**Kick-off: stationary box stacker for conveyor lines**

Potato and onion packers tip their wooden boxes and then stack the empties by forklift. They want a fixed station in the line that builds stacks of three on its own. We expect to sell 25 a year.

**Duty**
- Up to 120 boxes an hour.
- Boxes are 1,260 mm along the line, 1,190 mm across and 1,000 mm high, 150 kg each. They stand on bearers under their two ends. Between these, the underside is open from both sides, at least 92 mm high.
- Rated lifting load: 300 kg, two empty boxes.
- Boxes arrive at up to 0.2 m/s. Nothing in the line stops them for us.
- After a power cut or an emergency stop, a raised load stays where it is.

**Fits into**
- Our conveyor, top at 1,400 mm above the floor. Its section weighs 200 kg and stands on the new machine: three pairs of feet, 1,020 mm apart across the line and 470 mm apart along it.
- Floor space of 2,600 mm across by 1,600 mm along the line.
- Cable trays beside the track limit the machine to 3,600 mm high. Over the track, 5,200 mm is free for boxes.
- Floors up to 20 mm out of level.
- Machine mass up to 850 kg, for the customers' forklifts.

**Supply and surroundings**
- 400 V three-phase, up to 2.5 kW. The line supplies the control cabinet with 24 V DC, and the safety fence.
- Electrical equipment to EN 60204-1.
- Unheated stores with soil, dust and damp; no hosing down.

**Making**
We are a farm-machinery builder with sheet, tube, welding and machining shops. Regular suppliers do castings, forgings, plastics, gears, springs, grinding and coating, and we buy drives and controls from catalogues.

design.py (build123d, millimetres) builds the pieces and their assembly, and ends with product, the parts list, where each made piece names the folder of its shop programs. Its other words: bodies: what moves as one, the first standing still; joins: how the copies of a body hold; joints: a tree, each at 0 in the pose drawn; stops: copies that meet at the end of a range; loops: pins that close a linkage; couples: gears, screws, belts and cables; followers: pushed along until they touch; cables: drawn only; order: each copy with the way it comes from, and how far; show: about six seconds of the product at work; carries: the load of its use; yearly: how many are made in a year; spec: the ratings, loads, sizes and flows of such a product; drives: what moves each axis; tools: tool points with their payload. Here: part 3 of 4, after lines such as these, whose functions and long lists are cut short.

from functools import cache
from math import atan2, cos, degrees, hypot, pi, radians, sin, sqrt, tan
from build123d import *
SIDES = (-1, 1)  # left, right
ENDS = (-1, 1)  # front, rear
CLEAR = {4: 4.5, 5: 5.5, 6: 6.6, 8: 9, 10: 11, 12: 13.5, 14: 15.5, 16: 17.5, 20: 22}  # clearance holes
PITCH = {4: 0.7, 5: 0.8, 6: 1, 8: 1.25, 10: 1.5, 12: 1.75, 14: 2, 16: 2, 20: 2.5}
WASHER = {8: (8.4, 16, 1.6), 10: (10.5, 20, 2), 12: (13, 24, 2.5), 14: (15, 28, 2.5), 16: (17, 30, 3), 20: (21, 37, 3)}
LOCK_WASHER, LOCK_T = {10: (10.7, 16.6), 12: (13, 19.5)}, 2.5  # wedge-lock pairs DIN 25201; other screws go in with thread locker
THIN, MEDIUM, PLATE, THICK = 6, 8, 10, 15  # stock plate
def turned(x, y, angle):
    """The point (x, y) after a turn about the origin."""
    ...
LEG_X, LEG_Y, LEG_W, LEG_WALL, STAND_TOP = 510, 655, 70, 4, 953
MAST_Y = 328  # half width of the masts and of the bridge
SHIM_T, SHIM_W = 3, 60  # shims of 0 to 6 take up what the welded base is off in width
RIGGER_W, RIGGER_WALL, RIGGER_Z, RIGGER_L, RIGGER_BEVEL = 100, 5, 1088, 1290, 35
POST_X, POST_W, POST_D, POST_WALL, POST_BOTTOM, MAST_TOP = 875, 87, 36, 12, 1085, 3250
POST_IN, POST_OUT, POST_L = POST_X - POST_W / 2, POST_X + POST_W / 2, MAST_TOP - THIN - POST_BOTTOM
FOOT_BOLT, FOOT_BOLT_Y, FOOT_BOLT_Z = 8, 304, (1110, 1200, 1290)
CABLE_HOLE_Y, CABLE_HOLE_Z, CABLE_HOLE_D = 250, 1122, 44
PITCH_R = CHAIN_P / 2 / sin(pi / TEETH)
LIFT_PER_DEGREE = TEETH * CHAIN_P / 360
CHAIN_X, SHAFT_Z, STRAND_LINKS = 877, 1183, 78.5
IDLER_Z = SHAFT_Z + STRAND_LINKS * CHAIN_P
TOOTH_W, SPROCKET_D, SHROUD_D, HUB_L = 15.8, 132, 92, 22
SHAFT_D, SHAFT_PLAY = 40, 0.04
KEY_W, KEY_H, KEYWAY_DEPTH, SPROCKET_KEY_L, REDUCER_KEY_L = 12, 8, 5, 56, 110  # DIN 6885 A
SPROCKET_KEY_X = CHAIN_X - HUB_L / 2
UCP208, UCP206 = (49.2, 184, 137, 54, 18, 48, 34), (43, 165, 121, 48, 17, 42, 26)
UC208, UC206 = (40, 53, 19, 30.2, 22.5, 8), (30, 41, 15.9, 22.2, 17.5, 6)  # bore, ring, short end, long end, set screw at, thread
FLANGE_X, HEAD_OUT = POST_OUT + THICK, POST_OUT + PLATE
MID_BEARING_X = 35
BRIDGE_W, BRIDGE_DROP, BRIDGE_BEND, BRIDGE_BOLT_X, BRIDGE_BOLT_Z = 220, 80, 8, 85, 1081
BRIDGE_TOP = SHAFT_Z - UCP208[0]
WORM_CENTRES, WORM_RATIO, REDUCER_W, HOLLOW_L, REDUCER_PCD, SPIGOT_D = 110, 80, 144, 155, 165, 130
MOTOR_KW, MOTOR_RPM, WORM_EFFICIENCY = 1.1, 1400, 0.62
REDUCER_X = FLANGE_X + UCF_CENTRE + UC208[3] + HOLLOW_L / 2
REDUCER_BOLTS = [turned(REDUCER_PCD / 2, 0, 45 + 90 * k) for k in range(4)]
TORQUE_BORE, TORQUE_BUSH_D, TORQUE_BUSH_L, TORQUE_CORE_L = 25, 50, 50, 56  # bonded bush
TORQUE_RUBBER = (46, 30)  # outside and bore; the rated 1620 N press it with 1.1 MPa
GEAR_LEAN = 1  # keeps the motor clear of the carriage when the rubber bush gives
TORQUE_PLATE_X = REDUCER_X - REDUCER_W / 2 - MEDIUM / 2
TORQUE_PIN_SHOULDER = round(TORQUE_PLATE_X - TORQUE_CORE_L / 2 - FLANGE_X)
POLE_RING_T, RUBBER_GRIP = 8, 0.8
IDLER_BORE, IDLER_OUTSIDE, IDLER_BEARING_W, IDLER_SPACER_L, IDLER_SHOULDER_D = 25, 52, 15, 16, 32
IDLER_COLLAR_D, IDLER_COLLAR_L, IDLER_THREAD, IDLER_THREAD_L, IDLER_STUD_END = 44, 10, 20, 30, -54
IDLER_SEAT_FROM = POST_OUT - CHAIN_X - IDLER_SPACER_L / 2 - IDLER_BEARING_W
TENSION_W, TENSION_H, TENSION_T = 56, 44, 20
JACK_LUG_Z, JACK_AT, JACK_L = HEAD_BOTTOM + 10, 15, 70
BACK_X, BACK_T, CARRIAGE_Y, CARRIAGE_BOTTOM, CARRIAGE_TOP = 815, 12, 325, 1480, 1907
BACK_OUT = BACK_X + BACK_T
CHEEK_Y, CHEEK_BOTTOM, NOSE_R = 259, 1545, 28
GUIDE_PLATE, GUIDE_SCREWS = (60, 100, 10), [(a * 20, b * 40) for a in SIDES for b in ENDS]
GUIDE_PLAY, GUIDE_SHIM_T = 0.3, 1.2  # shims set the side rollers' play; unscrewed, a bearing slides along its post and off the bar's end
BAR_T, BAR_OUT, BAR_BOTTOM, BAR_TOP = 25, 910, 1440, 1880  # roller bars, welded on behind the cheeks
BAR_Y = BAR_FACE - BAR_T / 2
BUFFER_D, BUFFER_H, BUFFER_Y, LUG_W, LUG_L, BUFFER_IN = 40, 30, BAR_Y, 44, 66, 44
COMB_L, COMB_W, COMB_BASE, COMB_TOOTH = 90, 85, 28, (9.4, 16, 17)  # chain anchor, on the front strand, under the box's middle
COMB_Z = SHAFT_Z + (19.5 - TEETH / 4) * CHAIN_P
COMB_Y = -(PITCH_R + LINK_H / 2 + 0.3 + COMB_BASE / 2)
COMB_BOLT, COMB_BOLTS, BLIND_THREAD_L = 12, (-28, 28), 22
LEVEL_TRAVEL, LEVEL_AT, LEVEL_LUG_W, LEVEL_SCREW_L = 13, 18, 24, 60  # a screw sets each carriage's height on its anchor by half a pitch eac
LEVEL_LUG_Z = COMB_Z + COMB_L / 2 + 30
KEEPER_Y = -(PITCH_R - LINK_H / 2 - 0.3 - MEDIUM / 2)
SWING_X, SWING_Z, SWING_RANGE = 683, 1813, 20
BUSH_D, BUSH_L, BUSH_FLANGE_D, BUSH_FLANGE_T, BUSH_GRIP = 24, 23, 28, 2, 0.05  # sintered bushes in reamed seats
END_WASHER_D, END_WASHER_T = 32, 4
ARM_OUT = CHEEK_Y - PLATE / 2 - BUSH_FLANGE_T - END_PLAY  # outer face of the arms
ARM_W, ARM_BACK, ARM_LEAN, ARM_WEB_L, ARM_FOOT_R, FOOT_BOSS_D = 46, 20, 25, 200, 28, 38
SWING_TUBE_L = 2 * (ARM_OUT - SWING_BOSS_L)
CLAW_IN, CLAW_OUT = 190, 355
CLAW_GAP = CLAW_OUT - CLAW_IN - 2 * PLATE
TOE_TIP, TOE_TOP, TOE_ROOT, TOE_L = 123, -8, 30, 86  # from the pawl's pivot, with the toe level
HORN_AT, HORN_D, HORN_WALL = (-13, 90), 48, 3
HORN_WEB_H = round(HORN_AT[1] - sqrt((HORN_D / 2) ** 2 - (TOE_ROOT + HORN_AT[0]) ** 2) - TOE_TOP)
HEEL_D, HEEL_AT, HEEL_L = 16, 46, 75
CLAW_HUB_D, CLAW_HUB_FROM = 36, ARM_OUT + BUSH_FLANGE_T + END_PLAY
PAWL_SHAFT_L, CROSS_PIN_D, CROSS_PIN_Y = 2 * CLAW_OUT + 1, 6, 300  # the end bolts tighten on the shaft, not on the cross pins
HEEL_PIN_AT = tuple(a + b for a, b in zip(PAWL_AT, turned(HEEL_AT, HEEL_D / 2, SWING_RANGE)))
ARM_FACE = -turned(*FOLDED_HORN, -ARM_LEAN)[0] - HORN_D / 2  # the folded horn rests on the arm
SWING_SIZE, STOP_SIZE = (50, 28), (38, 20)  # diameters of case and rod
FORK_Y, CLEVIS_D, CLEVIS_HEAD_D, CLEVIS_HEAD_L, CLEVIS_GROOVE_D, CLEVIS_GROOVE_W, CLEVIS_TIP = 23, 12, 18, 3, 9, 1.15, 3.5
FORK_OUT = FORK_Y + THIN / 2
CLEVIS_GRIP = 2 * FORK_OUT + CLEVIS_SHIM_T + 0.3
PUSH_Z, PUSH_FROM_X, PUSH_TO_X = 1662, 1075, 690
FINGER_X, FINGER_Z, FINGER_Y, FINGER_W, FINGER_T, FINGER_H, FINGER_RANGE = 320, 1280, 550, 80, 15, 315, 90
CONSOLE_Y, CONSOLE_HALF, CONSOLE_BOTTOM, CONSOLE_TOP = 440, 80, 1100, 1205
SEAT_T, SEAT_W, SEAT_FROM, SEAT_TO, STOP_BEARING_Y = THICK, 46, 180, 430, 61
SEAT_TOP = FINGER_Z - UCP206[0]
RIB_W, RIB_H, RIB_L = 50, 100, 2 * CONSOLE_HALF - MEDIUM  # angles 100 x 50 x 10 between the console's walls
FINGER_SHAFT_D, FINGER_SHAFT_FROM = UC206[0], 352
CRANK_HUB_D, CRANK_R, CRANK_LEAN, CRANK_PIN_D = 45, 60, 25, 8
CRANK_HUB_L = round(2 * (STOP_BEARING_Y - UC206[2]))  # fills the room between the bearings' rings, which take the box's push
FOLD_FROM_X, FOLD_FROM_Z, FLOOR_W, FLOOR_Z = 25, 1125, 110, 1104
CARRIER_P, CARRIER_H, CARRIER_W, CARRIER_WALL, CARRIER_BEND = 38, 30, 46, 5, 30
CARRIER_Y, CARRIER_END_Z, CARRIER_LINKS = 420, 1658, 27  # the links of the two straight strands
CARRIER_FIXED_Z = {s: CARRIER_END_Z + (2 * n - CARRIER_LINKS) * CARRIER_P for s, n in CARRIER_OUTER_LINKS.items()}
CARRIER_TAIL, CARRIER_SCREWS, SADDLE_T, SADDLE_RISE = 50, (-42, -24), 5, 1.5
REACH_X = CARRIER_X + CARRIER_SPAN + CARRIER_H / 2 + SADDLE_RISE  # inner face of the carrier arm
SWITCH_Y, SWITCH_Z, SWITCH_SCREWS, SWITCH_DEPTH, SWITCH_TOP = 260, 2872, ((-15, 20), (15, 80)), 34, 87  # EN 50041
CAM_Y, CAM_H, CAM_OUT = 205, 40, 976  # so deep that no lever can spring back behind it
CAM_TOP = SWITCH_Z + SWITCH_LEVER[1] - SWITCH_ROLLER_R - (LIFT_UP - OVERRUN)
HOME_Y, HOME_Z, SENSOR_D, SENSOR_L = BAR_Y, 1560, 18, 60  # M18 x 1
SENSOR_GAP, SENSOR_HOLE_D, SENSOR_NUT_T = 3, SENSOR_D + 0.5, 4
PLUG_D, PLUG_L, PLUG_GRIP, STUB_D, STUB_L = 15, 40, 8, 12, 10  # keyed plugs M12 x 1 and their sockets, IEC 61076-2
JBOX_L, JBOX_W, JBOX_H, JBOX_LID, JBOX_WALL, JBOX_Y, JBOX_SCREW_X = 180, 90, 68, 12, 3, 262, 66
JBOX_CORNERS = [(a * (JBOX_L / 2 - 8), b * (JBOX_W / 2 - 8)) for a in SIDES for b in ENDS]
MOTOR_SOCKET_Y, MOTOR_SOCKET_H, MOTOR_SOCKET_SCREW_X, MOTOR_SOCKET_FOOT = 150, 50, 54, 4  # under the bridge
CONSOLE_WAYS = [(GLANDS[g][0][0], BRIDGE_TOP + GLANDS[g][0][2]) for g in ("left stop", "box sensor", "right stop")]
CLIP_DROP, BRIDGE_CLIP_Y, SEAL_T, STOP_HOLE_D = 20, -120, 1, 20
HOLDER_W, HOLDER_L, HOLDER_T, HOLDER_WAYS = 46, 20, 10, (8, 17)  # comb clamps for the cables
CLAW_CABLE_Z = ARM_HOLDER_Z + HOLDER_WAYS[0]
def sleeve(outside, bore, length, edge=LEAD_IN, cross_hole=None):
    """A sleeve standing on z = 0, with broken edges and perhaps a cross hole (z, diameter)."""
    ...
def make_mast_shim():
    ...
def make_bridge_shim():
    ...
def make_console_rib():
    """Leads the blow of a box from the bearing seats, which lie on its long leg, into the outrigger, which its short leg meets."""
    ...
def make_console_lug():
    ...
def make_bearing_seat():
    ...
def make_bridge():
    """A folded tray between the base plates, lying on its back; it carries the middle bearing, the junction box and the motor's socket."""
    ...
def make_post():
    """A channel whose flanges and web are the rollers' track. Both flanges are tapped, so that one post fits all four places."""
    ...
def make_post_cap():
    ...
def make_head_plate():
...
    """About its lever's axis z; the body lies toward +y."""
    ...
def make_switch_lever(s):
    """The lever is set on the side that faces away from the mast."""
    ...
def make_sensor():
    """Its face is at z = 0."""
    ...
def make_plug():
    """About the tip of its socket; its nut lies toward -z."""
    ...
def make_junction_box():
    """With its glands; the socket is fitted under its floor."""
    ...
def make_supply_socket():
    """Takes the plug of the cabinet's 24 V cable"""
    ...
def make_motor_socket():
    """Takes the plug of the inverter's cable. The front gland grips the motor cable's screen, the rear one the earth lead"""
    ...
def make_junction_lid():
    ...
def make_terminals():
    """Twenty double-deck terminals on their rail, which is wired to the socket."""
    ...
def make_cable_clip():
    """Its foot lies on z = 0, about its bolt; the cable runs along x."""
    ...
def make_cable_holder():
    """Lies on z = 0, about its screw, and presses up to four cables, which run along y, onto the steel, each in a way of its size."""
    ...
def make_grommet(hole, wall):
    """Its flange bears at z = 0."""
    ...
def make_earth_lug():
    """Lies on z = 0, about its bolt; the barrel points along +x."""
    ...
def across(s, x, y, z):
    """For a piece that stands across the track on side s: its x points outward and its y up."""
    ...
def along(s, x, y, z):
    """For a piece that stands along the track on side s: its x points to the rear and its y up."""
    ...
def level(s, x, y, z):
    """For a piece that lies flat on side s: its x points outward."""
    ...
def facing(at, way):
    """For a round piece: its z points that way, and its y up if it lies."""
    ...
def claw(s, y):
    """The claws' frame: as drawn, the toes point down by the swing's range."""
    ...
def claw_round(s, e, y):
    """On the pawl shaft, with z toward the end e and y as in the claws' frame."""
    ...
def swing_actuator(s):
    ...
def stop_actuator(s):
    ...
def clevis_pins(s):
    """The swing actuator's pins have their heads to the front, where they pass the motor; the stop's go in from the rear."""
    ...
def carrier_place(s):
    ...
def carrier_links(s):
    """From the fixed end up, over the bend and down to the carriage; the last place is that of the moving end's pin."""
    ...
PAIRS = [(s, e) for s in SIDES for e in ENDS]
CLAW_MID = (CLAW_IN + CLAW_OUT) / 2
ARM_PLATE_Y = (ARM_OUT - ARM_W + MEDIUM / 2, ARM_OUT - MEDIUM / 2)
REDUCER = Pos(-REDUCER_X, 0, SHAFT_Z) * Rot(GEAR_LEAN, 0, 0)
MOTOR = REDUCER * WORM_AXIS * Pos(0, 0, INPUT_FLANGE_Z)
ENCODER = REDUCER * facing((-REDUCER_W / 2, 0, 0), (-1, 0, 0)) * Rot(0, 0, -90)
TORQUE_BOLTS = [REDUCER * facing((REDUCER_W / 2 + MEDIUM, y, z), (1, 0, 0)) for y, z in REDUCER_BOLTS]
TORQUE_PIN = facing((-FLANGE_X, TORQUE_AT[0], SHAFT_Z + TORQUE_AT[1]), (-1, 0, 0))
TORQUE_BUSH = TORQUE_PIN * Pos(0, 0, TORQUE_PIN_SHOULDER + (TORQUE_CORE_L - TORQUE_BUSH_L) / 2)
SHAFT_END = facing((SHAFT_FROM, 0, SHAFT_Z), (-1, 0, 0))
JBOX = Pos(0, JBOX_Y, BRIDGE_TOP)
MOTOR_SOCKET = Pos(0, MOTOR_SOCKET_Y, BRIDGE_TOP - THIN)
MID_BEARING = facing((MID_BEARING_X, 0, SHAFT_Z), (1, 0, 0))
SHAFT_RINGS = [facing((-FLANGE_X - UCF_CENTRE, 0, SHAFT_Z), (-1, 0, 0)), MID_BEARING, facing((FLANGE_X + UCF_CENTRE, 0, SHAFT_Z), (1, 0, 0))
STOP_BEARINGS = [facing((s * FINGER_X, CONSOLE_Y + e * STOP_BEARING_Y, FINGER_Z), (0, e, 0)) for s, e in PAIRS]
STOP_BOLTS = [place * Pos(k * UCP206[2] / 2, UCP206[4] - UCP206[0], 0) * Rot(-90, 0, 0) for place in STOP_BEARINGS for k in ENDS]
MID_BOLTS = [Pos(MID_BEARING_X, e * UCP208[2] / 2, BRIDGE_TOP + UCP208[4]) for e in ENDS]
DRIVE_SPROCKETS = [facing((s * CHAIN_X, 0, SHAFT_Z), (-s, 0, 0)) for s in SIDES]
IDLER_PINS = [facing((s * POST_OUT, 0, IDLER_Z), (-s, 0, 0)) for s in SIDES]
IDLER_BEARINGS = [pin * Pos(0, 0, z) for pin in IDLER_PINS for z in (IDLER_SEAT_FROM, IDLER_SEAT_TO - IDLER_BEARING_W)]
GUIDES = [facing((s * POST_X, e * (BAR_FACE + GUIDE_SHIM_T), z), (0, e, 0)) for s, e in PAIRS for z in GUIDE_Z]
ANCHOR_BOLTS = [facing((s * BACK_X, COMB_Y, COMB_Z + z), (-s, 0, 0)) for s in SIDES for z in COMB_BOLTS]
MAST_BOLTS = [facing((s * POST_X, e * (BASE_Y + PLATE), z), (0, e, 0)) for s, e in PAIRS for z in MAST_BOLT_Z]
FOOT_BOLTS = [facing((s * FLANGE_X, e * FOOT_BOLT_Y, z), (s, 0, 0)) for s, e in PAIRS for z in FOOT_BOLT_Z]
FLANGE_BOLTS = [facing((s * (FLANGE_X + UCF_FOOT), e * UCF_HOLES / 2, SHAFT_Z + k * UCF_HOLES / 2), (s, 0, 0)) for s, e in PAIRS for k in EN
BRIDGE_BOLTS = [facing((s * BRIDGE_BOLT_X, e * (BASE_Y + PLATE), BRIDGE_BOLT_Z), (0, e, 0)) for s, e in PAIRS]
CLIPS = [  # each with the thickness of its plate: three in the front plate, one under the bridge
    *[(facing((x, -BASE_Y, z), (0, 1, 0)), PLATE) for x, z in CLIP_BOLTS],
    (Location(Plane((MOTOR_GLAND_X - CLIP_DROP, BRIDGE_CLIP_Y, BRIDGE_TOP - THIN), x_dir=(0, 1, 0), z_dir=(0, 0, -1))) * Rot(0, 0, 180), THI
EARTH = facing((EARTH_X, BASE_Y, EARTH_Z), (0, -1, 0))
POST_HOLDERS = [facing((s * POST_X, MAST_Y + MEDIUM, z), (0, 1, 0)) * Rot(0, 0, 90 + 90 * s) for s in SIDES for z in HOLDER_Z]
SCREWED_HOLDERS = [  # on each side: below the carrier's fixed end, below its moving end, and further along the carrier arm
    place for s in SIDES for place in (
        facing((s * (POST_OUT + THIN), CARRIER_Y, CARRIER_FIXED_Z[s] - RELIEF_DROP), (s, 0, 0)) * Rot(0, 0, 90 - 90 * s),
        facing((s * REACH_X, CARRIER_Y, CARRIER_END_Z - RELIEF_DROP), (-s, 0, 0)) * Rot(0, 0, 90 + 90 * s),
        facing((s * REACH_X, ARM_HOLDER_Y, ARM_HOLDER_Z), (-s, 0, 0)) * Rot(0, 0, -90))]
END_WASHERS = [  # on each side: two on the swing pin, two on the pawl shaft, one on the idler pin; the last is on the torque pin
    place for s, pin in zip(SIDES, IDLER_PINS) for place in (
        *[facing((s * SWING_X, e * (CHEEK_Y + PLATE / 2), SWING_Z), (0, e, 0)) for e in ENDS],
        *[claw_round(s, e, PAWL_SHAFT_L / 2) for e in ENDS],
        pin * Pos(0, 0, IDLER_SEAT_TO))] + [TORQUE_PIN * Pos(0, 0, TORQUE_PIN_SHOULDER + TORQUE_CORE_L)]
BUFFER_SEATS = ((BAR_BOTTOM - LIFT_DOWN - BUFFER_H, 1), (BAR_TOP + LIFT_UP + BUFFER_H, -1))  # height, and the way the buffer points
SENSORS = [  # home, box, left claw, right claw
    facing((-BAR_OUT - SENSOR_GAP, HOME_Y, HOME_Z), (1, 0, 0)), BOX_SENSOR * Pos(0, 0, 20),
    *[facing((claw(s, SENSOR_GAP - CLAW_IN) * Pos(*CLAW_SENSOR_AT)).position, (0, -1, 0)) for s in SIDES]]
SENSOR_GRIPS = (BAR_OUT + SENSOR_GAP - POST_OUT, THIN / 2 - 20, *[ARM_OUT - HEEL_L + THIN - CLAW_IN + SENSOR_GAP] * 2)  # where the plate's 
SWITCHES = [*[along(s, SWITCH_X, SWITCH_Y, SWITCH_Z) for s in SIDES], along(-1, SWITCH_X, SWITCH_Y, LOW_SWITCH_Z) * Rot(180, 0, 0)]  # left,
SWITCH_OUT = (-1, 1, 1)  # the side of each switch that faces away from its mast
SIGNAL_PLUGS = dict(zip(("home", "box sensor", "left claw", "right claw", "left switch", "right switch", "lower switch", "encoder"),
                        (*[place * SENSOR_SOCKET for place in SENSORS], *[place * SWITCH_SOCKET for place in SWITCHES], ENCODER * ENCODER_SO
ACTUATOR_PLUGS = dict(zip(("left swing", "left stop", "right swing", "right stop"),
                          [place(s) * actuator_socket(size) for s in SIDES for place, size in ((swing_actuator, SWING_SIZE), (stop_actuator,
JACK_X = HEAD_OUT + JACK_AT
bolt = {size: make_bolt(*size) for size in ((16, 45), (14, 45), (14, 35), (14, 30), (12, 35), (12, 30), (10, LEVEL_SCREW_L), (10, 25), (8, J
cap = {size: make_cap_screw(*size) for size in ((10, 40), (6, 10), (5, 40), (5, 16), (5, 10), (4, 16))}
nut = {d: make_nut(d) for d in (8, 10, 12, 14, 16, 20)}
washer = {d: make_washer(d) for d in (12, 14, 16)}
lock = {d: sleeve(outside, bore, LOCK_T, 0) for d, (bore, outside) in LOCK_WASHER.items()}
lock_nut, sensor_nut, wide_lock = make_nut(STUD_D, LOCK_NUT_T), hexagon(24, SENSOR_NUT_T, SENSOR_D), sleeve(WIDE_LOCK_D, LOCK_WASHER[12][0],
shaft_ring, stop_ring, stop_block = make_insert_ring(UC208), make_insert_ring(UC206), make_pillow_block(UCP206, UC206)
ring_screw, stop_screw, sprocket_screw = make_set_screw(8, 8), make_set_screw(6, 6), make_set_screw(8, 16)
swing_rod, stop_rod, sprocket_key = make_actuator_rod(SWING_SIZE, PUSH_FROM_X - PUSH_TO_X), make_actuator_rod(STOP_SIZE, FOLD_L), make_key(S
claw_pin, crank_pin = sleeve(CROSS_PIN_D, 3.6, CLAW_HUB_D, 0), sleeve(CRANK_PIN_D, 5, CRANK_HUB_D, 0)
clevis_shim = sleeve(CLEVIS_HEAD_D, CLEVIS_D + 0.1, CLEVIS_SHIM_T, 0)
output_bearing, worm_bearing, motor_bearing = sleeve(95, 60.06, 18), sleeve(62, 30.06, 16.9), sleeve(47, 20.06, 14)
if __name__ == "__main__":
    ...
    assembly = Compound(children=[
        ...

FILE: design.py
        *[across(s, LEG_X - RIGGER_W / 2 - RIB_W, CONSOLE_Y, SEAT_TOP - SEAT_T - RIB_H) * make_console_rib() for s in SIDES],  # Console rib
        *[across(1, 0, CONSOLE_Y + e * FORK_Y, FOLD_FROM_Z) * make_console_lug() for e in ENDS],  # Console lug
        *[level(s, (SEAT_FROM + SEAT_TO) / 2, CONSOLE_Y + e * STOP_BEARING_Y, SEAT_TOP - SEAT_T / 2) * make_bearing_seat() for s, e in PAIRS],  # Bearing seat
        Pos(0, 0, BRIDGE_TOP) * Rot(0, 180, 0) * make_bridge(),  # Bridge-1
        *[across(1, 0, e * (MAST_Y + SHIM_T / 2), BRIDGE_BOLT_Z) * make_bridge_shim() for e in ENDS],  # Bridge shim
        *[place * washer[12] for place in BRIDGE_BOLTS],  # Bridge washer
        *[place * Pos(0, 0, WASHER[12][2]) * bolt[12, 35] for place in BRIDGE_BOLTS],  # Bridge bolt
        *[place * Pos(0, 0, -PLATE - SHIM_T - THIN) * Rot(180, 0, 0) * nut[12] for place in BRIDGE_BOLTS],  # Bridge nut
        # masts
        *[Pos(s * POST_X, e * MAST_Y, POST_BOTTOM) * Rot(0, 0, 90 + 90 * e) * make_post() for s, e in PAIRS],  # Post
        *[Pos(s * POST_X, e * (MAST_Y - POST_D / 2), MAST_TOP - THIN / 2) * make_post_cap() for s, e in PAIRS],  # Post cap
        *[along(s, POST_OUT + PLATE / 2, 0, IDLER_Z) * make_head_plate() for s in SIDES],  # Head plate
        *[along(s, POST_OUT + THICK / 2, 0, SHAFT_Z) * make_foot_plate() for s in SIDES],  # Foot plate
        *[level(s, POST_OUT, e * BUFFER_Y, z - way * THICK / 2) * make_buffer_lug() for s in SIDES for z, way in BUFFER_SEATS for e in ENDS],  # Buffer lug
        *[facing((s * (POST_OUT - BUFFER_IN), e * BUFFER_Y, z), (0, 0, way)) * make_buffer() for s in SIDES for z, way in BUFFER_SEATS for e in ENDS],  # Buffer
        *[level(s, HEAD_OUT, 0, JACK_LUG_Z) * make_jack_lug() for s in SIDES],  # Jack lug
        *[along(s, POST_OUT + THIN / 2, CARRIER_Y, CARRIER_FIXED_Z[s]) * make_carrier_tab() for s in SIDES],  # Carrier tab
        *[place * Pos(0, 0, -k * (SWITCH_DEPTH + THIN) / 2) * make_switch_tab() for place, k in zip(SWITCHES, SWITCH_OUT)],  # Switch tab
        along(-1, POST_OUT + THIN / 2, HOME_Y, HOME_Z) * make_sensor_tab(),  # Sensor tab-1
        *[across(s, POST_X, e * (MAST_Y + SHIM_T / 2), POST_BOTTOM) * make_mast_shim() for s, e in PAIRS],  # Mast shim
        *[place * washer[16] for place in MAST_BOLTS],  # Mast washer
        *[place * Pos(0, 0, WASHER[16][2]) * bolt[16, 45] for place in MAST_BOLTS],  # Mast bolt
        *[place * Pos(0, 0, -PLATE - SHIM_T - POST_WALL) * Rot(180, 0, 0) * nut[16] for place in MAST_BOLTS],  # Mast nut
        *[place * bolt[FOOT_BOLT, 25] for place in FOOT_BOLTS],  # Foot plate bolt
        # cross shaft
        Pos(0, 0, SHAFT_Z) * make_cross_shaft(),  # Cross shaft-1
        *[Pos(s * SPROCKET_KEY_X, 0, SHAFT_Z + SHAFT_D / 2 - KEYWAY_DEPTH) * sprocket_key for s in SIDES],  # Sprocket key
        Pos(-REDUCER_X, 0, SHAFT_Z + SHAFT_D / 2 - KEYWAY_DEPTH) * make_key(REDUCER_KEY_L),  # Reducer key-1
        *[place * make_drive_sprocket() for place in DRIVE_SPROCKETS],  # Drive sprocket
        *[place * Pos(0, -SHAFT_D / 2 - 16, SPROCKET_SCREW_AT) * Rot(90, 0, 0) * sprocket_screw for place in DRIVE_SPROCKETS],  # Sprocket screw
        MID_BEARING * make_pillow_block(UCP208, UC208),  # Middle bearing-1
        MID_BEARING * shaft_ring,  # Middle ring-1
        *[facing((s * FLANGE_X, 0, SHAFT_Z), (s, 0, 0)) * make_flange_block() for s in SIDES],  # Flange bearing
        *[place * shaft_ring for place in SHAFT_RINGS[::2]],  # Flange ring
        *[place * Pos(0, SHAFT_D / 2 + 8, UC208[4]) * Rot(-90, 0, 0) * ring_screw for place in SHAFT_RINGS],  # Ring screw
        *[place * washer[14] for place in MID_BOLTS],  # Middle bearing washer
        *[place * Pos(0, 0, WASHER[14][2]) * bolt[14, 45] for place in MID_BOLTS],  # Middle bearing bolt
        *[facing((MID_BEARING_X, e * UCP208[2] / 2, BRIDGE_TOP - THIN), (0, 0, -1)) * nut[14] for e in ENDS],  # Middle bearing nut
        *[place * bolt[14, 30] for place in FLANGE_BOLTS],  # Flange bolt
        # gearmotor
        REDUCER * make_reducer_housing(),  # Reducer housing-1
        facing((-REDUCER_X, 0, SHAFT_Z), (1, 0, 0)) * make_worm_wheel(),  # Worm wheel-1
        *[facing((-REDUCER_X + 36.1 * s, 0, SHAFT_Z), (s, 0, 0)) * output_bearing for s in SIDES],  # Output bearing
        *[facing((-REDUCER_X + 55 * s, 0, SHAFT_Z), (s, 0, 0)) * make_output_seal() for s in SIDES],  # Output seal
        REDUCER * WORM_AXIS * make_worm(),  # Worm-1
        *[REDUCER * WORM_AXIS * facing((0, 0, 97.1 * k), (0, 0, k)) * worm_bearing for k in ENDS],  # Worm bearing
        MOTOR * make_motor_frame(),  # Motor frame-1
        MOTOR * make_motor_stator(),  # Motor stator-1
        MOTOR * make_motor_rotor(),  # Motor rotor-1
        *[MOTOR * Pos(0, 0, z) * motor_bearing for z in (12, 164)],  # Motor bearing
        MOTOR * make_motor_brake(),  # Motor brake-1
        MOTOR * make_fan_cowl(),  # Fan cowl-1
        REDUCER * along(1, REDUCER_X - TORQUE_PLATE_X, 0, 0) * make_torque_plate(),  # Torque plate-1
        *[place * lock[10] for place in TORQUE_BOLTS],  # Torque lock washer
        *[place * Pos(0, 0, LOCK_T) * bolt[10, 25] for place in TORQUE_BOLTS],  # Torque plate bolt
        TORQUE_BUSH * make_torque_eye(),  # Torque eye-1
        TORQUE_BUSH * sleeve(TORQUE_BUSH_D + BUSH_GRIP, TORQUE_RUBBER[0], TORQUE_BUSH_L),  # Bush shell-1
        TORQUE_BUSH * Pos(0, 0, 1) * sleeve(*TORQUE_RUBBER, TORQUE_BUSH_L - 2, 0),  # Torque bush-1
        TORQUE_PIN * Pos(0, 0, TORQUE_PIN_SHOULDER) * sleeve(TORQUE_RUBBER[1], TORQUE_BORE, TORQUE_CORE_L),  # Bush core-1
        TORQUE_PIN * make_torque_pin(),  # Torque pin-1
        TORQUE_PIN * Pos(0, 0, -THICK - LOCK_T) * lock[12],  # Pin lock washer-1
        TORQUE_PIN * Pos(0, 0, -THICK - LOCK_T) * Rot(180, 0, 0) * bolt[12, 35],  # Torque pin bolt-1
        SHAFT_END * sleeve(62, CLEAR[12], POLE_RING_T),  # Pole ring-1
        SHAFT_END * Pos(0, 0, POLE_RING_T) * lock[12],  # Shaft lock washer-1
        SHAFT_END * Pos(0, 0, POLE_RING_T + LOCK_T) * bolt[12, 30],  # Shaft bolt-1
        ENCODER * make_encoder(),  # Encoder-1
        *[ENCODER * Pos(x, y, 6) * bolt[10, 25] for x, y in REDUCER_BOLTS],  # Encoder bolt
        # top sprockets and chains
        *[pin * make_idler_pin() for pin in IDLER_PINS],  # Idler pin
        *[pin * Pos(0, 0, IDLER_SEAT_FROM + IDLER_BEARING_W) * make_idler_spacer() for pin in IDLER_PINS],  # Idler spacer
        *[place * make_inner_ring() for place in IDLER_BEARINGS],  # Idler inner ring
        *[place * make_outer_ring() for place in IDLER_BEARINGS],  # Idler outer ring
        *[along(s, CHAIN_X, 0, IDLER_Z) * Rot(0, 0, 180) * make_top_sprocket() for s in SIDES],  # Top sprocket
        *[along(s, HEAD_OUT + TENSION_T / 2, 0, IDLER_Z) * make_tension_plate() for s in SIDES],  # Tension plate
        *[facing((s * (HEAD_OUT + TENSION_T), 0, IDLER_Z), (s, 0, 0)) * nut[20] for s in SIDES],  # Idler nut
        *[facing((s * JACK_X, 0, IDLER_Z - TENSION_H / 2 - JACK_L), (0, 0, -1)) * bolt[8, JACK_L] for s in SIDES],  # Jack screw
        *[facing((s * JACK_X, 0, JACK_LUG_Z - PLATE / 2), (0, 0, -1)) * nut[8] for s in SIDES],  # Jack nut
        *[along(s, CHAIN_X, 0, SHAFT_Z) * make_chain() for s in SIDES],  # Lift chain
        # carriages
        *[along(s, BACK_X + BACK_T / 2, 0, PUSH_Z) * make_back_plate() for s in SIDES],  # Back plate
        *[across(s, SWING_X, e * CHEEK_Y, SWING_Z) * make_cheek() for s, e in PAIRS],  # Cheek
        *[across(s, POST_X, e * BAR_Y, BAR_BOTTOM) * make_roller_bar() for s, e in PAIRS],  # Roller bar
        *[across(s, PUSH_FROM_X, e * FORK_Y, PUSH_Z) * make_actuator_bracket() for s, e in PAIRS],  # Actuator bracket
        *[along(s, REACH_X + PLATE / 2, CARRIER_Y, CARRIER_END_Z) * make_carrier_arm() for s in SIDES],  # Carrier arm
        *[across(s, BACK_OUT + COMB_W / 2, KEEPER_Y, COMB_Z) * make_chain_keeper() for s in SIDES],  # Chain keeper
        *[across(s, BACK_OUT, CAM_Y, CAM_TOP) * make_switch_cam() for s in SIDES],  # Switch cam
        *[Location(Plane((s * BACK_OUT, COMB_Y - COMB_BASE / 2, COMB_Z), x_dir=(0, 0, s), z_dir=(0, 1, 0))) * make_chain_anchor() for s in SIDES],  # Chain anchor

        *[level(s, BACK_OUT, COMB_Y, LEVEL_LUG_Z) * make_level_lug() for s in SIDES],  # Level lug
        *[Pos(s * (BACK_OUT + LEVEL_AT), COMB_Y, COMB_Z + COMB_L / 2 + LEVEL_SCREW_L) * bolt[10, LEVEL_SCREW_L] for s in SIDES],  # Level screw
        *[Pos(s * (BACK_OUT + LEVEL_AT), COMB_Y, LEVEL_LUG_Z + THICK / 2) * nut[10] for s in SIDES],  # Level nut
        *[place * wide_lock for place in ANCHOR_BOLTS],  # Anchor lock washer
        *[place * Pos(0, 0, LOCK_T) * bolt[COMB_BOLT, 30] for place in ANCHOR_BOLTS],  # Anchor bolt
        *[place * Pos(0, 0, -GUIDE_SHIM_T / 2) * make_guide_shim() for place in GUIDES],  # Guide shim
        *[place * make_guide_stud() for place in GUIDES],  # Guide stud
        *[place * make_guide_roller() for place in GUIDES],  # Guide roller
        *[place * SIDE_ROLLER * make_side_roller() for place in GUIDES],  # Side roller
        *[place * Pos(x, y, -GUIDE_SHIM_T - BAR_T) * Rot(180, 0, 0) * cap[10, 40] for place in GUIDES for x, y in GUIDE_SCREWS],  # Guide screw
        # swing frames
        *[facing((s * SWING_X, -SWING_TUBE_L / 2, SWING_Z), (0, 1, 0)) * make_swing_tube() for s in SIDES],  # Swing tube
        *[facing((s * SWING_X, e * SWING_TUBE_L / 2, SWING_Z), (0, e, 0)) * make_swing_boss() for s, e in PAIRS],  # Swing boss
        *[across(s, SWING_X, e * y, SWING_Z) * make_arm_plate() for s, e in PAIRS for y in ARM_PLATE_Y],  # Arm plate
        *[across(s, SWING_X, e * (ARM_OUT - ARM_W / 2), SWING_Z) * Rot(0, 0, ARM_LEAN - 90) * Pos(35 + ARM_WEB_L / 2, 1 + THIN / 2 - ARM_FACE, 0) * Rot(90, 0, 0) * make_arm_web() for s, e in PAIRS],  # Arm web
        *[claw_round(s, e, ARM_OUT - ARM_W) * make_foot_boss() for s, e in PAIRS],  # Foot boss
        *[facing((s * (SWING_X + HEEL_PIN_AT[0]), e * (ARM_OUT - HEEL_L), SWING_Z + HEEL_PIN_AT[1]), (0, e, 0)) * make_heel_pin() for s, e in PAIRS],  # Heel pin
        *[claw(s, HEEL_L - ARM_OUT - THIN / 2) * Pos(HEEL_AT, HEEL_D / 2) * make_claw_tab() for s in SIDES],  # Claw tab
        *[across(s, SWING_X, e * FORK_Y, SWING_Z) * make_swing_lever() for s, e in PAIRS],  # Swing lever
        *[facing((s * SWING_X, e * ARM_OUT, SWING_Z), (0, e, 0)) * make_bush() for s, e in PAIRS],  # Swing bush
        *[claw_round(s, e, ARM_OUT) * make_bush() for s, e in PAIRS],  # Pawl bush
        *[across(s, SWING_X, 0, SWING_Z) * make_swing_pin() for s in SIDES],  # Swing pin
        *[swing_actuator(s) * make_actuator_case(SWING_SIZE) for s in SIDES],  # Swing actuator
        *[swing_actuator(s) * swing_rod for s in SIDES],  # Swing rod
        # claws
        *[claw(s, e * y) * make_claw_side() for s, e in PAIRS for y in (CLAW_IN + PLATE / 2, CLAW_OUT - PLATE / 2)],  # Claw side
        *[claw(s, e * CLAW_MID) * Pos(-TOE_ROOT - TOE_L / 2, TOE_TOP - PLATE / 2, 0) * Rot(90, 0, 0) * make_toe_plate() for s, e in PAIRS],  # Toe plate
        *[claw(s, e * CLAW_MID) * Pos(*HORN_AT, -CLAW_GAP / 2) * make_horn_tube() for s, e in PAIRS],  # Horn tube
        *[claw(s, e * CLAW_MID) * Pos(-TOE_ROOT - THIN / 2, TOE_TOP + HORN_WEB_H / 2, 0) * Rot(0, 0, 90) * Rot(90, 0, 0) * make_horn_web() for s, e in PAIRS],  # Horn web
        *[claw_round(s, e, CLAW_HUB_FROM) * make_claw_hub() for s, e in PAIRS],  # Claw hub
        *[claw(s, 0) * make_pawl_shaft() for s in SIDES],  # Pawl shaft
        *[claw(s, e * CROSS_PIN_Y) * Pos(0, CLAW_HUB_D / 2, 0) * Rot(90, 0, 0) * claw_pin for s, e in PAIRS],  # Claw pin
        *[place * Pos(0, 0, END_WASHER_T / 2) * make_end_washer() for place in END_WASHERS],  # End washer
        *[place * Pos(0, 0, END_WASHER_T) * lock[10] for place in END_WASHERS],  # End lock washer
        *[place * Pos(0, 0, END_WASHER_T + LOCK_T) * bolt[10, 25] for place in END_WASHERS],  # End bolt
        # box stops
        *[across(s, FINGER_X, FINGER_Y + FINGER_T / 2, FINGER_Z) * make_finger() for s in SIDES],  # Finger
        *[facing((s * FINGER_X, FINGER_SHAFT_FROM, FINGER_Z), (0, 1, 0)) * make_finger_shaft() for s in SIDES],  # Finger shaft
        *[facing((s * FINGER_X, CONSOLE_Y - CRANK_HUB_L / 2, FINGER_Z), (0, 1, 0)) * make_crank_hub() for s in SIDES],  # Crank hub
        *[across(s, FINGER_X, CONSOLE_Y + e * FORK_Y, FINGER_Z) * Rot(0, 0, -CRANK_LEAN) * make_crank_plate() for s, e in PAIRS],  # Crank plate
        *[Pos(s * FINGER_X, CONSOLE_Y, FINGER_Z - CRANK_HUB_D / 2) * crank_pin for s in SIDES],  # Crank pin
        *[place * stop_block for place in STOP_BEARINGS],  # Stop bearing
        *[place * stop_ring for place in STOP_BEARINGS],  # Stop ring
        *[place * Pos(0, FINGER_SHAFT_D / 2 + 6, UC206[4]) * Rot(-90, 0, 0) * stop_screw for place in STOP_BEARINGS],  # Stop ring screw
        *[place * washer[14] for place in STOP_BOLTS],  # Stop bearing washer
        *[place * Pos(0, 0, WASHER[14][2]) * bolt[14, 35] for place in STOP_BOLTS],  # Stop bearing bolt
        *[stop_actuator(s) * make_actuator_case(STOP_SIZE) for s in SIDES],  # Stop actuator
        *[stop_actuator(s) * stop_rod for s in SIDES],  # Stop rod
        *[place * make_clevis_pin() for s in SIDES for place in clevis_pins(s)],  # Clevis pin
        *[place * Pos(0, 0, 2 * FORK_OUT) * clevis_shim for s in SIDES for place in clevis_pins(s)],  # Clevis shim
        *[place * Pos(0, 0, CLEVIS_GRIP) * Rot(0, 0, -90) * make_clip() for s in SIDES for place in clevis_pins(s)],  # Clevis clip
        # cable carriers
        *[carrier_place(s) * make_carrier_end(False) for s in SIDES],  # Carrier foot
        *[place * make_carrier_link(True) for s in SIDES for place in carrier_links(s)[:-1:2]],  # Outer link
        *[place * make_carrier_link(False) for s in SIDES for place in carrier_links(s)[1::2]],  # Inner link
        *[place * facing((0, 0, k * CARRIER_W / 2), (0, 0, k)) * make_carrier_pin() for s in SIDES for place in carrier_links(s) for k in ENDS],  # Carrier pin
        *[carrier_links(s)[-1] * Rot(0, 180, 0) * make_carrier_end(True) for s in SIDES],  # Carrier end
        *[facing((s * (POST_OUT + THIN + SADDLE_T), CARRIER_Y, CARRIER_FIXED_Z[s] + z), (s, 0, 0)) * cap[5, 10] for s in SIDES for z in CARRIER_SCREWS],  # Carrier screw
        *[facing((s * (REACH_X + PLATE), CARRIER_Y, CARRIER_END_Z + z), (s, 0, 0)) * cap[5, 16] for s in SIDES for z in CARRIER_SCREWS],  # Carrier end screw
        # electrics
        *[place * make_limit_switch() for place in SWITCHES],  # Limit switch
        SWITCHES[0] * make_switch_lever(SWITCH_OUT[0]),  # Left switch lever-1
        SWITCHES[1] * make_switch_lever(SWITCH_OUT[1]),  # Right switch lever-1
        SWITCHES[2] * make_switch_lever(SWITCH_OUT[2]),  # Lower switch lever-1
        *[place * facing((x, y, k * SWITCH_DEPTH / 2), (0, 0, k)) * cap[5, 40] for place, k in zip(SWITCHES, SWITCH_OUT) for x, y in SWITCH_SCREWS],  # Switch screw
        SENSORS[0] * make_sensor(),  # Home sensor-1
        SENSORS[1] * make_sensor(),  # Box sensor-1
        *[place * make_sensor() for place in SENSORS[2:]],  # Claw sensor
        *[place * Pos(0, 0, grip) * turn * sensor_nut for place, grip in zip(SENSORS, SENSOR_GRIPS) for turn in (Pos(), Pos(0, 0, -THIN) * Rot(180, 0, 0))],  # Sensor nut
        *[place * make_plug() for place in SIGNAL_PLUGS.values()],  # Signal plug
        *[place * make_plug() for place in ACTUATOR_PLUGS.values()],  # Actuator plug
        MOTOR_SOCKET * make_motor_socket(),  # Motor socket-1
        *[MOTOR_SOCKET * Pos(s * MOTOR_SOCKET_SCREW_X, 0, -MOTOR_SOCKET_FOOT) * Rot(180, 0, 0) * cap[6, 10] for s in SIDES],  # Socket screw
        JBOX * make_junction_box(),  # Junction box-1
        JBOX * make_supply_socket(),  # Supply socket-1
        JBOX * Pos(0, 0, JBOX_WALL) * make_terminals(),  # Terminals-1
        JBOX * Pos(0, 0, JBOX_H) * make_junction_lid(),  # Junction lid-1
        *[JBOX * Pos(s * JBOX_SCREW_X, 0, JBOX_WALL) * sleeve(11, CLEAR[6], SEAL_T, 0) for s in SIDES],  # Box washer
        *[JBOX * Pos(s * JBOX_SCREW_X, 0, JBOX_WALL + SEAL_T) * cap[6, 10] for s in SIDES],  # Box screw
        *[JBOX * Pos(x, y, JBOX_H + JBOX_LID - 4) * cap[4, 16] for x, y in JBOX_CORNERS],  # Lid screw
        *[place * make_cable_clip() for place, _ in CLIPS],  # Cable clip
        *[place * Pos(0, 0, -wall) * Rot(180, 0, 0) * bolt[10, 25] for place, wall in CLIPS],  # Clip bolt
        *[place * Pos(0, 0, 2) * nut[10] for place, _ in CLIPS],  # Clip nut
        *[place * make_cable_holder() for place in POST_HOLDERS],  # Cable holder
        *[place * Pos(0, 0, -MEDIUM / 2) * make_holder_pad() for place in POST_HOLDERS],  # Holder pad
        *[place * Pos(0, 0, HOLDER_T) * cap[5, 16] for place in POST_HOLDERS],  # Holder screw
        *[place * make_cable_holder() for place in SCREWED_HOLDERS],  # Strain relief
        *[place * Pos(0, 0, HOLDER_T) * cap[5, 16] for place in SCREWED_HOLDERS],  # Relief screw
        *[facing((s * FLANGE_X, CABLE_HOLE_Y, CABLE_HOLE_Z), (s, 0, 0)) * make_grommet(CABLE_HOLE_D, THICK) for s in SIDES],  # Mast grommet
        *[facing((x, CONSOLE_Y + e * (CONSOLE_HALF + MEDIUM / 2), z), (0, e, 0)) * make_grommet(STOP_HOLE_D, MEDIUM) for e, ways in zip(ENDS, (CONSOLE_WAYS, CONSOLE_WAYS[1:2])) for x, z in ways],  # Console grommet
        *[facing((s * BACK_X, 0, CLAW_CABLE_Z), (-s, 0, 0)) * make_grommet(STOP_HOLE_D, BACK_T) for s in SIDES],  # Carriage grommet
        EARTH * Pos(0, 0, -PLATE) * Rot(180, 0, 0) * bolt[10, 25],  # Earth bolt-1
        EARTH * make_earth_lug(),  # Earth lug-1
        EARTH * Pos(0, 0, SEAL_T) * lock[10],  # Earth lock washer-1
        EARTH * Pos(0, 0, SEAL_T + LOCK_T) * nut[10],  # Earth nut-1
    ])


# ---------------------------------------------------------------- product

PAINT, ZINC, BRIGHT = "#2b3b52 paint", "zinc steel", "steel"
S235, S355 = "mild steel S235", "structural steel S355"
NAME = {-1: "left", 1: "right"}
MADE = {
    (S235, PAINT): ["Foot", "Leg", "Leg cap", "Cross rail", "Side rail", "Long brace", "Half brace", "Side brace", "Base plate", "Outrigger", "Sole plate",
                    "Console plate", "Console floor", "Console lug", "Bearing seat", "Post cap", "Head plate", "Foot plate", "Buffer lug", "Jack lug",
                    "Carrier tab", "Switch tab", "Sensor tab", "Torque plate", "Console back", "Console tab", "Post rest", "Cable duct", "Holder pad",
                    "Console rib"],
    (S355, PAINT): ["Post", "Torque eye"],
    (S235, ZINC): ["Bridge", "Tension plate", "Back plate", "Cheek", "Roller bar", "Actuator bracket", "Carrier arm", "Chain keeper", "Switch cam", "Swing tube",
                   "Arm web", "Swing lever", "End washer", "Horn tube", "Horn web", "Finger", "Crank plate", "Idler spacer",
                   "Mast shim", "Bridge shim", "Guide shim", "Level lug", "Claw tab"],
    (S355, ZINC): ["Swing boss", "Arm plate", "Foot boss", "Heel pin", "Claw side", "Toe plate", "Claw hub", "Finger shaft", "Crank hub"],
    ("steel C45", ZINC): ["Idler pin", "Torque pin", "Chain anchor", "Swing pin", "Pawl shaft", "Clevis pin"],
    ("steel C45", BRIGHT): ["Cross shaft"],
}
STANDARD = {
    "Levelling stud": "ROD M20x160", "Lock nut": "ISO4035 M20", "Levelling nut": "ISO4032 M20", "Base nut": "ISO4032 M20", "Idler nut": "ISO4032 M20",
    "Bridge washer": "ISO7089 M12", "Bridge bolt": "ISO4017 M12x35", "Bridge nut": "ISO4032 M12",
    "Mast washer": "ISO7089 M16", "Mast bolt": "ISO4017 M16x45", "Mast nut": "ISO4032 M16", "Foot plate bolt": "ISO4017 M8x25",
    "Sprocket screw": "ISO4026 M8x16", "Ring screw": "ISO4026 M8x8", "Stop ring screw": "ISO4026 M6x6",
    "Middle bearing washer": "ISO7089 M14", "Middle bearing bolt": "ISO4017 M14x45", "Middle bearing nut": "ISO4032 M14", "Flange bolt": "ISO4017 M14x30",
    "Stop bearing washer": "ISO7089 M14", "Stop bearing bolt": "ISO4017 M14x35", "Guide screw": "ISO4762 M10x40", "Earth bolt": "ISO4017 M10x25", "Earth nut": "ISO4032 M10",
    "Torque plate bolt": "ISO4017 M10x25", "Torque pin bolt": "ISO4017 M12x35", "Shaft bolt": "ISO4017 M12x30", "Encoder bolt": "ISO4017 M10x25",
    "Idler inner ring": "BEARING 6205", "Idler outer ring": "BEARING 6205", "Jack screw": "ISO4017 M8x70", "Jack nut": "ISO4032 M8", "Anchor bolt": "ISO4017 M12x30",
    "Level screw": "ISO4017 M10x60", "Level nut": "ISO4032 M10", "End bolt": "ISO4017 M10x25", "Clevis clip": "DIN6799 9",
    "Carrier screw": "ISO4762 M5x10", "Carrier end screw": "ISO4762 M5x16", "Switch screw": "ISO4762 M5x40",
    "Box screw": "ISO4762 M6x10", "Lid screw": "ISO4762 M4x16", "Clip bolt": "ISO4017 M10x25", "Clip nut": "ISO4032 M10",
    "Socket screw": "ISO4762 M6x10", "Holder screw": "ISO4762 M5x16", "Relief screw": "ISO4762 M5x16",
}


def thread(d, start, end, male=False, pitch=None):
    return {"male": male, "d": d, "pitch": pitch or PITCH[d], "from": list(start), "to": list(end)}


def socket_thread(place):
    return thread(STUB_D, place.position, (place * Pos(0, 0, -STUB_L)).position, True, 1)


def bought(name, material, finish, grams=None, threads=None):
    return {"bought": name, "material": material, "finish": finish, **({"grams": grams} if grams else {}), **({"threads": threads} if threads else {})}


GEARMOTOR = "worm reducer size 110, i = 80, hollow shaft 40 H8 with keyway 12, with brake motor 400 V 1.1 kW 1400 rpm, spring brake 16 N m and thermal protector"
SWING_UNIT = "linear actuator 24 V 8 A, 4000 N at 12 mm/s, stroke 55, self-locking screw and wrap-spring brake that hold 10 kN, adjustable end switches with signal outputs"
STOP_UNIT = "linear actuator 24 V 3 A, 1500 N at 15 mm/s, stroke 85, self-locking screw and wrap-spring brake, adjustable end switches with signal outputs"
GUIDE_UNIT = "sealed combined bearing size 0, roller 62 with side roller, on flange plate 100 x 60"
TORQUE_UNIT, HOLDER_UNIT = "bonded rubber bush 25 x 50 x 50 with steel shell and core", "comb clamp with four ways, for cables of 6, 5, 7 and 5 mm"
SENSOR_THREADS = [thread(SENSOR_D, (0, 0, 0), (0, 0, STUB_L - SENSOR_L), True, 1), socket_thread(SENSOR_SOCKET)]
PLUG_THREADS = [thread(STUB_D, (0, 0, -PLUG_GRIP), (0, 0, 1), False, 1)]
CARRIER_UNIT, SWITCH_UNIT = "cable carrier 30 x 46, pitch 38, 32 links", "roller lever limit switch EN 50041, two positively opening contacts, 24 V"
BOX_UNIT = "junction box IP65 with terminals and modular socket for the cabinet's 24 V DC supply and signals"
ORANGE, BLUE, GREY, HOUSING = "#e8541e paint", "#1428b4 paint", "#b4b4b4 paint", "#1c2646 paint"
BOUGHT = {
    "Reducer housing": bought(GEARMOTOR, "cast iron", BLUE, 22000, [thread(10, (s * REDUCER_W / 2, y, z), (s * (REDUCER_W / 2 - 22), y, z)) for s in SIDES for y, z in REDUCER_BOLTS]),
    "Worm wheel": bought(GEARMOTOR, "phosphor bronze", "bronze", 7500),
    "Worm": bought(GEARMOTOR, "steel", BRIGHT, 2000),
    "Output bearing": bought(GEARMOTOR, "steel", BRIGHT, 420),
    "Output seal": bought(GEARMOTOR, "rubber NBR", "black rubber", 50),
    "Worm bearing": bought(GEARMOTOR, "steel", BRIGHT, 230),
    "Motor frame": bought(GEARMOTOR, "aluminium", GREY, 4000),
    "Motor stator": bought(GEARMOTOR, "steel", "copper", 5500),
    "Motor rotor": bought(GEARMOTOR, "steel", BRIGHT, 3800),
    "Motor bearing": bought(GEARMOTOR, "steel", BRIGHT, 110),
    "Motor brake": bought(GEARMOTOR, "steel", "blackened steel", 2200),
    "Fan cowl": bought(GEARMOTOR, "steel", GREY, 600),
    "Encoder": bought("magnetic encoder head in its cover, 24 V", "aluminium", HOUSING, 900, [socket_thread(ENCODER_SOCKET)]),
    "Pole ring": bought("magnetic pole disc 62 x 8", "steel", "blackened steel", 180),
    "Bush shell": bought(TORQUE_UNIT, "steel", ZINC),
    "Torque bush": bought(TORQUE_UNIT, "rubber NR", "black rubber"),
    "Bush core": bought(TORQUE_UNIT, "steel", ZINC),
    "Sprocket key": bought("parallel key DIN 6885 A 12 x 8 x 56", "steel", BRIGHT),
    "Reducer key": bought("parallel key DIN 6885 A 12 x 8 x 110", "steel", BRIGHT),
    "Drive sprocket": bought("duplex sprocket 16B-2, 15 hardened teeth, bore 40", "steel", BRIGHT, None, [thread(8, (0, -SHAFT_D / 2, SPROCKET_SCREW_AT), (0, 6 - SHROUD_D / 2, SPROCKET_SCREW_AT))]),
    "Top sprocket": bought("duplex idler sprocket 16B-2, 15 hardened teeth, bore 52", "steel", BRIGHT),
    "Lift chain": bought("roller chain 16B-2, 172 links", "steel", BRIGHT, 23600),
    "Middle bearing": bought("pillow block UCP208", "cast iron", ZINC, 1500),
    "Middle ring": bought("pillow block UCP208", "steel", BRIGHT, 500, [thread(8, (0, UC208[0] / 2, UC208[4]), (0, UC208[1] / 2, UC208[4]))]),
    "Flange bearing": bought("flange unit UCF208", "cast iron", HOUSING, 1500),
    "Flange ring": bought("flange unit UCF208", "steel", BRIGHT, 500, [thread(8, (0, UC208[0] / 2, UC208[4]), (0, UC208[1] / 2, UC208[4]))]),
    "Stop bearing": bought("pillow block UCP206", "cast iron", HOUSING, 1050),
    "Stop ring": bought("pillow block UCP206", "steel", BRIGHT, 250, [thread(6, (0, UC206[0] / 2, UC206[4]), (0, UC206[1] / 2, UC206[4]))]),
    "Guide stud": bought(GUIDE_UNIT, "steel", BRIGHT, 720, [thread(10, (x, y, 0), (x, y, GUIDE_PLATE[2])) for x, y in GUIDE_SCREWS]),
    "Guide roller": bought(GUIDE_UNIT, "steel", BRIGHT, 210),
    "Side roller": bought(GUIDE_UNIT, "steel", BRIGHT, 35),
    "Buffer": bought("rubber buffer 40 x 30 with stud M8", "rubber", "black rubber", 80, [thread(8, (0, 0, 0), (0, 0, -PLATE), True)]),
    "Swing bush": bought("flanged sintered bronze bush 20 x 24 x 25, flange 28 x 2", "sintered bronze", "bronze"),
    "Pawl bush": bought("flanged sintered bronze bush 20 x 24 x 25, flange 28 x 2", "sintered bronze", "bronze"),
    "Claw pin": bought("spring pin DIN 1481 6 x 36", "spring steel", "blackened steel"),
    "Crank pin": bought("spring pin DIN 1481 8 x 45", "spring steel", "blackened steel"),
    "Swing actuator": bought(SWING_UNIT, "aluminium", ORANGE, 2000, [socket_thread(actuator_socket(SWING_SIZE))]),
    "Swing rod": bought(SWING_UNIT, "stainless steel 304", ORANGE, 700),
    "Stop actuator": bought(STOP_UNIT, "aluminium", "dark grey paint", 1000, [socket_thread(actuator_socket(STOP_SIZE))]),
    "Stop rod": bought(STOP_UNIT, "stainless steel 304", BRIGHT, 300),
    "Carrier foot": bought(CARRIER_UNIT, "PA6", "black plastic"),
    "Outer link": bought(CARRIER_UNIT, "PA6", "black plastic"),
    "Inner link": bought(CARRIER_UNIT, "PA6", "black plastic"),
    "Carrier pin": bought(CARRIER_UNIT, "PA6", "#f0dc50 plastic"),
    "Carrier end": bought(CARRIER_UNIT, "steel", ZINC, None,
                          [thread(5, (x, CARRIER_H / 2 + SADDLE_RISE, 0), (x, CARRIER_H / 2 + SADDLE_RISE - SADDLE_T, 0)) for x in CARRIER_SCREWS]),
    "Limit switch": bought(SWITCH_UNIT, "zinc", "dark grey paint", 260, [socket_thread(SWITCH_SOCKET)]),
    "Left switch lever": bought(SWITCH_UNIT, "steel", ZINC, 40),
    "Right switch lever": bought(SWITCH_UNIT, "steel", ZINC, 40),
    "Lower switch lever": bought(SWITCH_UNIT, "steel", ZINC, 40),
    "Home sensor": bought("inductive sensor M18 x 1, range 8, 24 V", "brass", "chrome", 70, SENSOR_THREADS),
    "Claw sensor": bought("inductive sensor M18 x 1, range 8, normally closed, 24 V", "brass", "chrome", 70, SENSOR_THREADS),
    "Box sensor": bought("photoelectric sensor M18 x 1 with background suppression, 24 V", "brass", "chrome", 70, SENSOR_THREADS),
    "Signal plug": bought("keyed plug M12 x 1, A-coded, moulded on its lead", "TPU", "#e8541e plastic", 20, PLUG_THREADS),
    "Actuator plug": bought("keyed plug M12 x 1, L-coded, 5 poles, 12 A, moulded on its lead", "TPU", "black plastic", 25, PLUG_THREADS),
    "Motor socket": bought("keyed metal motor socket with screen gland, 8 poles and earth, for the inverter's 400 V supply", "aluminium", "grey paint", 350),
    "Sensor nut": bought("sensor nut M18 x 1", "brass", "chrome", None, [thread(18, (0, 0, 0), (0, 0, SENSOR_NUT_T), False, 1)]),
    "Junction box": bought(BOX_UNIT, "PC", "#d8dcdc plastic", 450, [thread(4, (x, y, JBOX_H), (x, y, JBOX_H - 14)) for x, y in JBOX_CORNERS]),
    "Supply socket": bought(BOX_UNIT, "aluminium", "grey paint", 200),
    "Terminals": bought(BOX_UNIT, "PA6", "grey plastic", 350),
    "Junction lid": bought("lid for the junction box, with its gasket", "PC", "#d8dcdc plastic", 100),
    "Cable clip": bought("P-clip 11 mm", "steel", ZINC),
    "Cable holder": bought(HOLDER_UNIT, "PA6", "black plastic"),
    "Strain relief": bought(HOLDER_UNIT, "PA6", "black plastic"),
    "Clevis shim": bought("pack of shim rings DIN 988 12 x 18", "steel", BRIGHT),
    "Mast grommet": bought("push-in grommet for a hole of 44", "rubber", "black rubber"),
    "Console grommet": bought("push-in grommet for a hole of 20 in 8 plate", "rubber", "black rubber"),
    "Carriage grommet": bought("push-in grommet for a hole of 20 in 12 plate", "rubber", "grey rubber"),
    "Box washer": bought("bonded sealing washer M6", "steel", ZINC),
    "Earth lug": bought("ring lug M10 for the earth lead, 4 mm2", "copper", ZINC),
    "Anchor lock washer": bought("wedge-lock washer pair DIN 25201 M12, large outside", "steel", ZINC),
    **{f"{use} lock washer": bought(f"wedge-lock washer pair DIN 25201 M{d}", "steel", ZINC)
       for use, d in (("End", 10), ("Torque", 10), ("Earth", 10), ("Shaft", 12), ("Pin", 12))},
}
pieces = {name: {"folder": name.lower().replace(" ", "_"), "material": material, "finish": finish} for (material, finish), names in MADE.items() for name in names}
pieces |= {name: {"bought": size, "finish": ZINC} for name, size in STANDARD.items()} | BOUGHT
pieces["Idler pin"]["threads"] = [thread(IDLER_THREAD, (0, 0, IDLER_STUD_END), (0, 0, IDLER_STUD_END + IDLER_THREAD_L), True)]


def every(name, count):
    return [f"{name}-{k + 1}" for k in range(count)]


def on(s, name, count=1):
    """The copies of a piece on side s, which has count of them."""
    return every(name, 2 * count)[count * (s > 0):][:count]


def one(s, name, count=1, which=0):
    return on(s, name, count)[which]


def plug(name):
    kind, plugs = ("Signal", SIGNAL_PLUGS) if name in SIGNAL_PLUGS else ("Actuator", ACTUATOR_PLUGS)
    return f"{kind} plug-{list(plugs).index(name) + 1}"


def link(s, k):
    return f"{NAME[s]} carrier link {k + 1}"


def joined(kind, first, second):
    """Each copy of first to each of second."""
    return [[a, b, kind] for a in first for b in second]


def paired(kind, first, second):
    """The copies of first, shared out evenly among those of second."""
    return [[a, second[k * len(second) // len(first)], kind] for k, a in enumerate(first)]


def put(copies, way=(0, 0, 1), travel=60):
    return {"put": list(copies), "from": list(way), "travel": travel}


def put_by(copies, *moves):
    return {"put": list(copies), "path": [list(move) for move in moves]}


def z_of(place):
    return tuple(Plane(place).z_dir)


def plug_in(name):
    return put([plug(name)], z_of((SIGNAL_PLUGS | ACTUATOR_PLUGS)[name]), 15)


def fit_sensor(k, copy):
    """The nut at its face, the sensor from behind, then the rear nut."""
    front, back = z_of(SENSORS[k]), z_of(SENSORS[k] * SENSOR_SOCKET)
    return [put([f"Sensor nut-{2 * k + 1}"], front, 10), put([copy], back, 30), put([f"Sensor nut-{2 * k + 2}"], back, 55)]


def group(name, *steps):
    return {"group": name, "steps": list(steps)}


def both_ends(copies, travel, inward=False):
    """The front half of the copies comes from the front and the rest from the rear, or each from the middle."""
    half = len(copies) // 2
    return [put(part, (0, -e if inward else e, 0), travel) for e, part in zip(ENDS, (copies[:half], copies[half:]))]


def hinge(name, parent, child, at, axis, **more):
    return {"name": name, "type": "hinge", "on": parent, "moves": child, "at": list(at), "axis": list(axis), **more}


TOP, BELOW, FRONT, REAR, LEFT, RIGHT = (0, 0, 1), (0, 0, -1), (0, -1, 0), (0, 1, 0), (-1, 0, 0), (1, 0, 0)
LEGS, RIGGERS, BASE_PLATES, CONSOLE = every("Leg", 4), every("Outrigger", 2), every("Base plate", 2), ["Console plate-1", "Console back-1"]
GEARMOTOR_PARTS = ["Reducer housing-1", "Worm wheel-1", "Worm-1", "Motor frame-1", "Motor stator-1", "Motor rotor-1", "Motor brake-1", "Fan cowl-1",
                   *[c for name in ("Output bearing", "Output seal", "Worm bearing", "Motor bearing") for c in every(name, 2)]]
MOTOR_NM = MOTOR_KW * 9550 / MOTOR_RPM
LIFT_N = round(MOTOR_NM * WORM_RATIO * WORM_EFFICIENCY / PITCH_R * 1000, -2)
LIFT_SPEED = round(MOTOR_RPM / WORM_RATIO * 6 * LIFT_PER_DEGREE)
BOX_KG = 150

bodies = {
    "frame": LEGS,
    "cross shaft": ["Cross shaft-1", "Reducer key-1", "Middle ring-1", "Worm wheel-1", "Pole ring-1", "Shaft lock washer-1", "Shaft bolt-1", *every("Ring screw", 3),
                    *[c for name in ("Sprocket key", "Drive sprocket", "Sprocket screw", "Flange ring") for c in every(name, 2)]],
    "rotor": ["Worm-1", "Motor rotor-1"],
    "lower switch": ["Lower switch lever-1"],
}
joints = [hinge("cross shaft", "frame", "cross shaft", (0, 0, SHAFT_Z), RIGHT), hinge("rotor", "frame", "rotor", MOTOR.position, (0, *turned(0, 1, GEAR_LEAN))),
          hinge("lower switch", "frame", "lower switch", SWITCHES[2].position, RIGHT, range=[0, 60])]
couples = [
    {"follows": "cross shaft", "drive": "lift", "ratio": -1 / LIFT_PER_DEGREE, "between": ["Drive sprocket-1", "Chain anchor-1"], "belt": "Lift chain-1"},
    {"follows": "right lift", "drive": "cross shaft", "ratio": -LIFT_PER_DEGREE, "between": ["Chain anchor-2", "Drive sprocket-2"], "belt": "Lift chain-2"},
    {"follows": "rotor", "drive": "cross shaft", "ratio": WORM_RATIO, "between": ["Worm-1", "Worm wheel-1"], "unit": True},
]
drives = [{"joint": "lift", "by": ["Motor stator-1", "Motor rotor-1"], "rated": LIFT_N, "peak": 2 * LIFT_N, "speed": LIFT_SPEED, "brake": True}]
followers = [{"joint": "lower switch", "between": ["Lower switch lever-1", "Switch cam-1"], "toward": -1}]
stops, loops, tools = [], [], []

# All welds are MAG: fillets, and butt seams at the caps and the swing bosses.
joins = [
    *paired("weld", every("Foot", 4), LEGS), *paired("weld", every("Leg cap", 4), LEGS), *paired("weld", every("Sole plate", 4), RIGGERS),
    *joined("weld", BASE_PLATES + CONSOLE, RIGGERS), *joined("weld", ["Console floor-1"], CONSOLE + every("Console lug", 2)),
    *joined("weld", every("Console rib", 2), CONSOLE), *paired("weld", every("Console rib", 2), RIGGERS), *paired("weld", every("Bearing seat", 4), every("Console rib", 2)),
    *paired("weld", every("Cable duct", 2), RIGGERS), ["Console tab-1", "Console back-1", "weld"], ["Torque eye-1", "Torque plate-1", "weld"],
    ["Bush shell-1", "Torque eye-1", "press"], *joined("press", every("Console grommet", 3), CONSOLE[:1]), ["Console grommet-4", "Console back-1", "press"],
    *paired("press", every("Mast grommet", 2), every("Foot plate", 2)),
]
for k in range(2):
    legs, halves = LEGS[k::2], every("Half brace", 4)[2 * k:2 * k + 2]
    joins += joined("weld", [f"Cross rail-{k + 1}", f"Long brace-{k + 1}"], legs) + joined("weld", halves, [f"Long brace-{k + 1}"])
    joins += paired("weld", halves, legs if k else legs[::-1]) + joined("weld", every("Bearing seat", 4)[k::2], [CONSOLE[k]])
    joins += joined("weld", every("Post rest", 4)[k::2], [BASE_PLATES[k]])
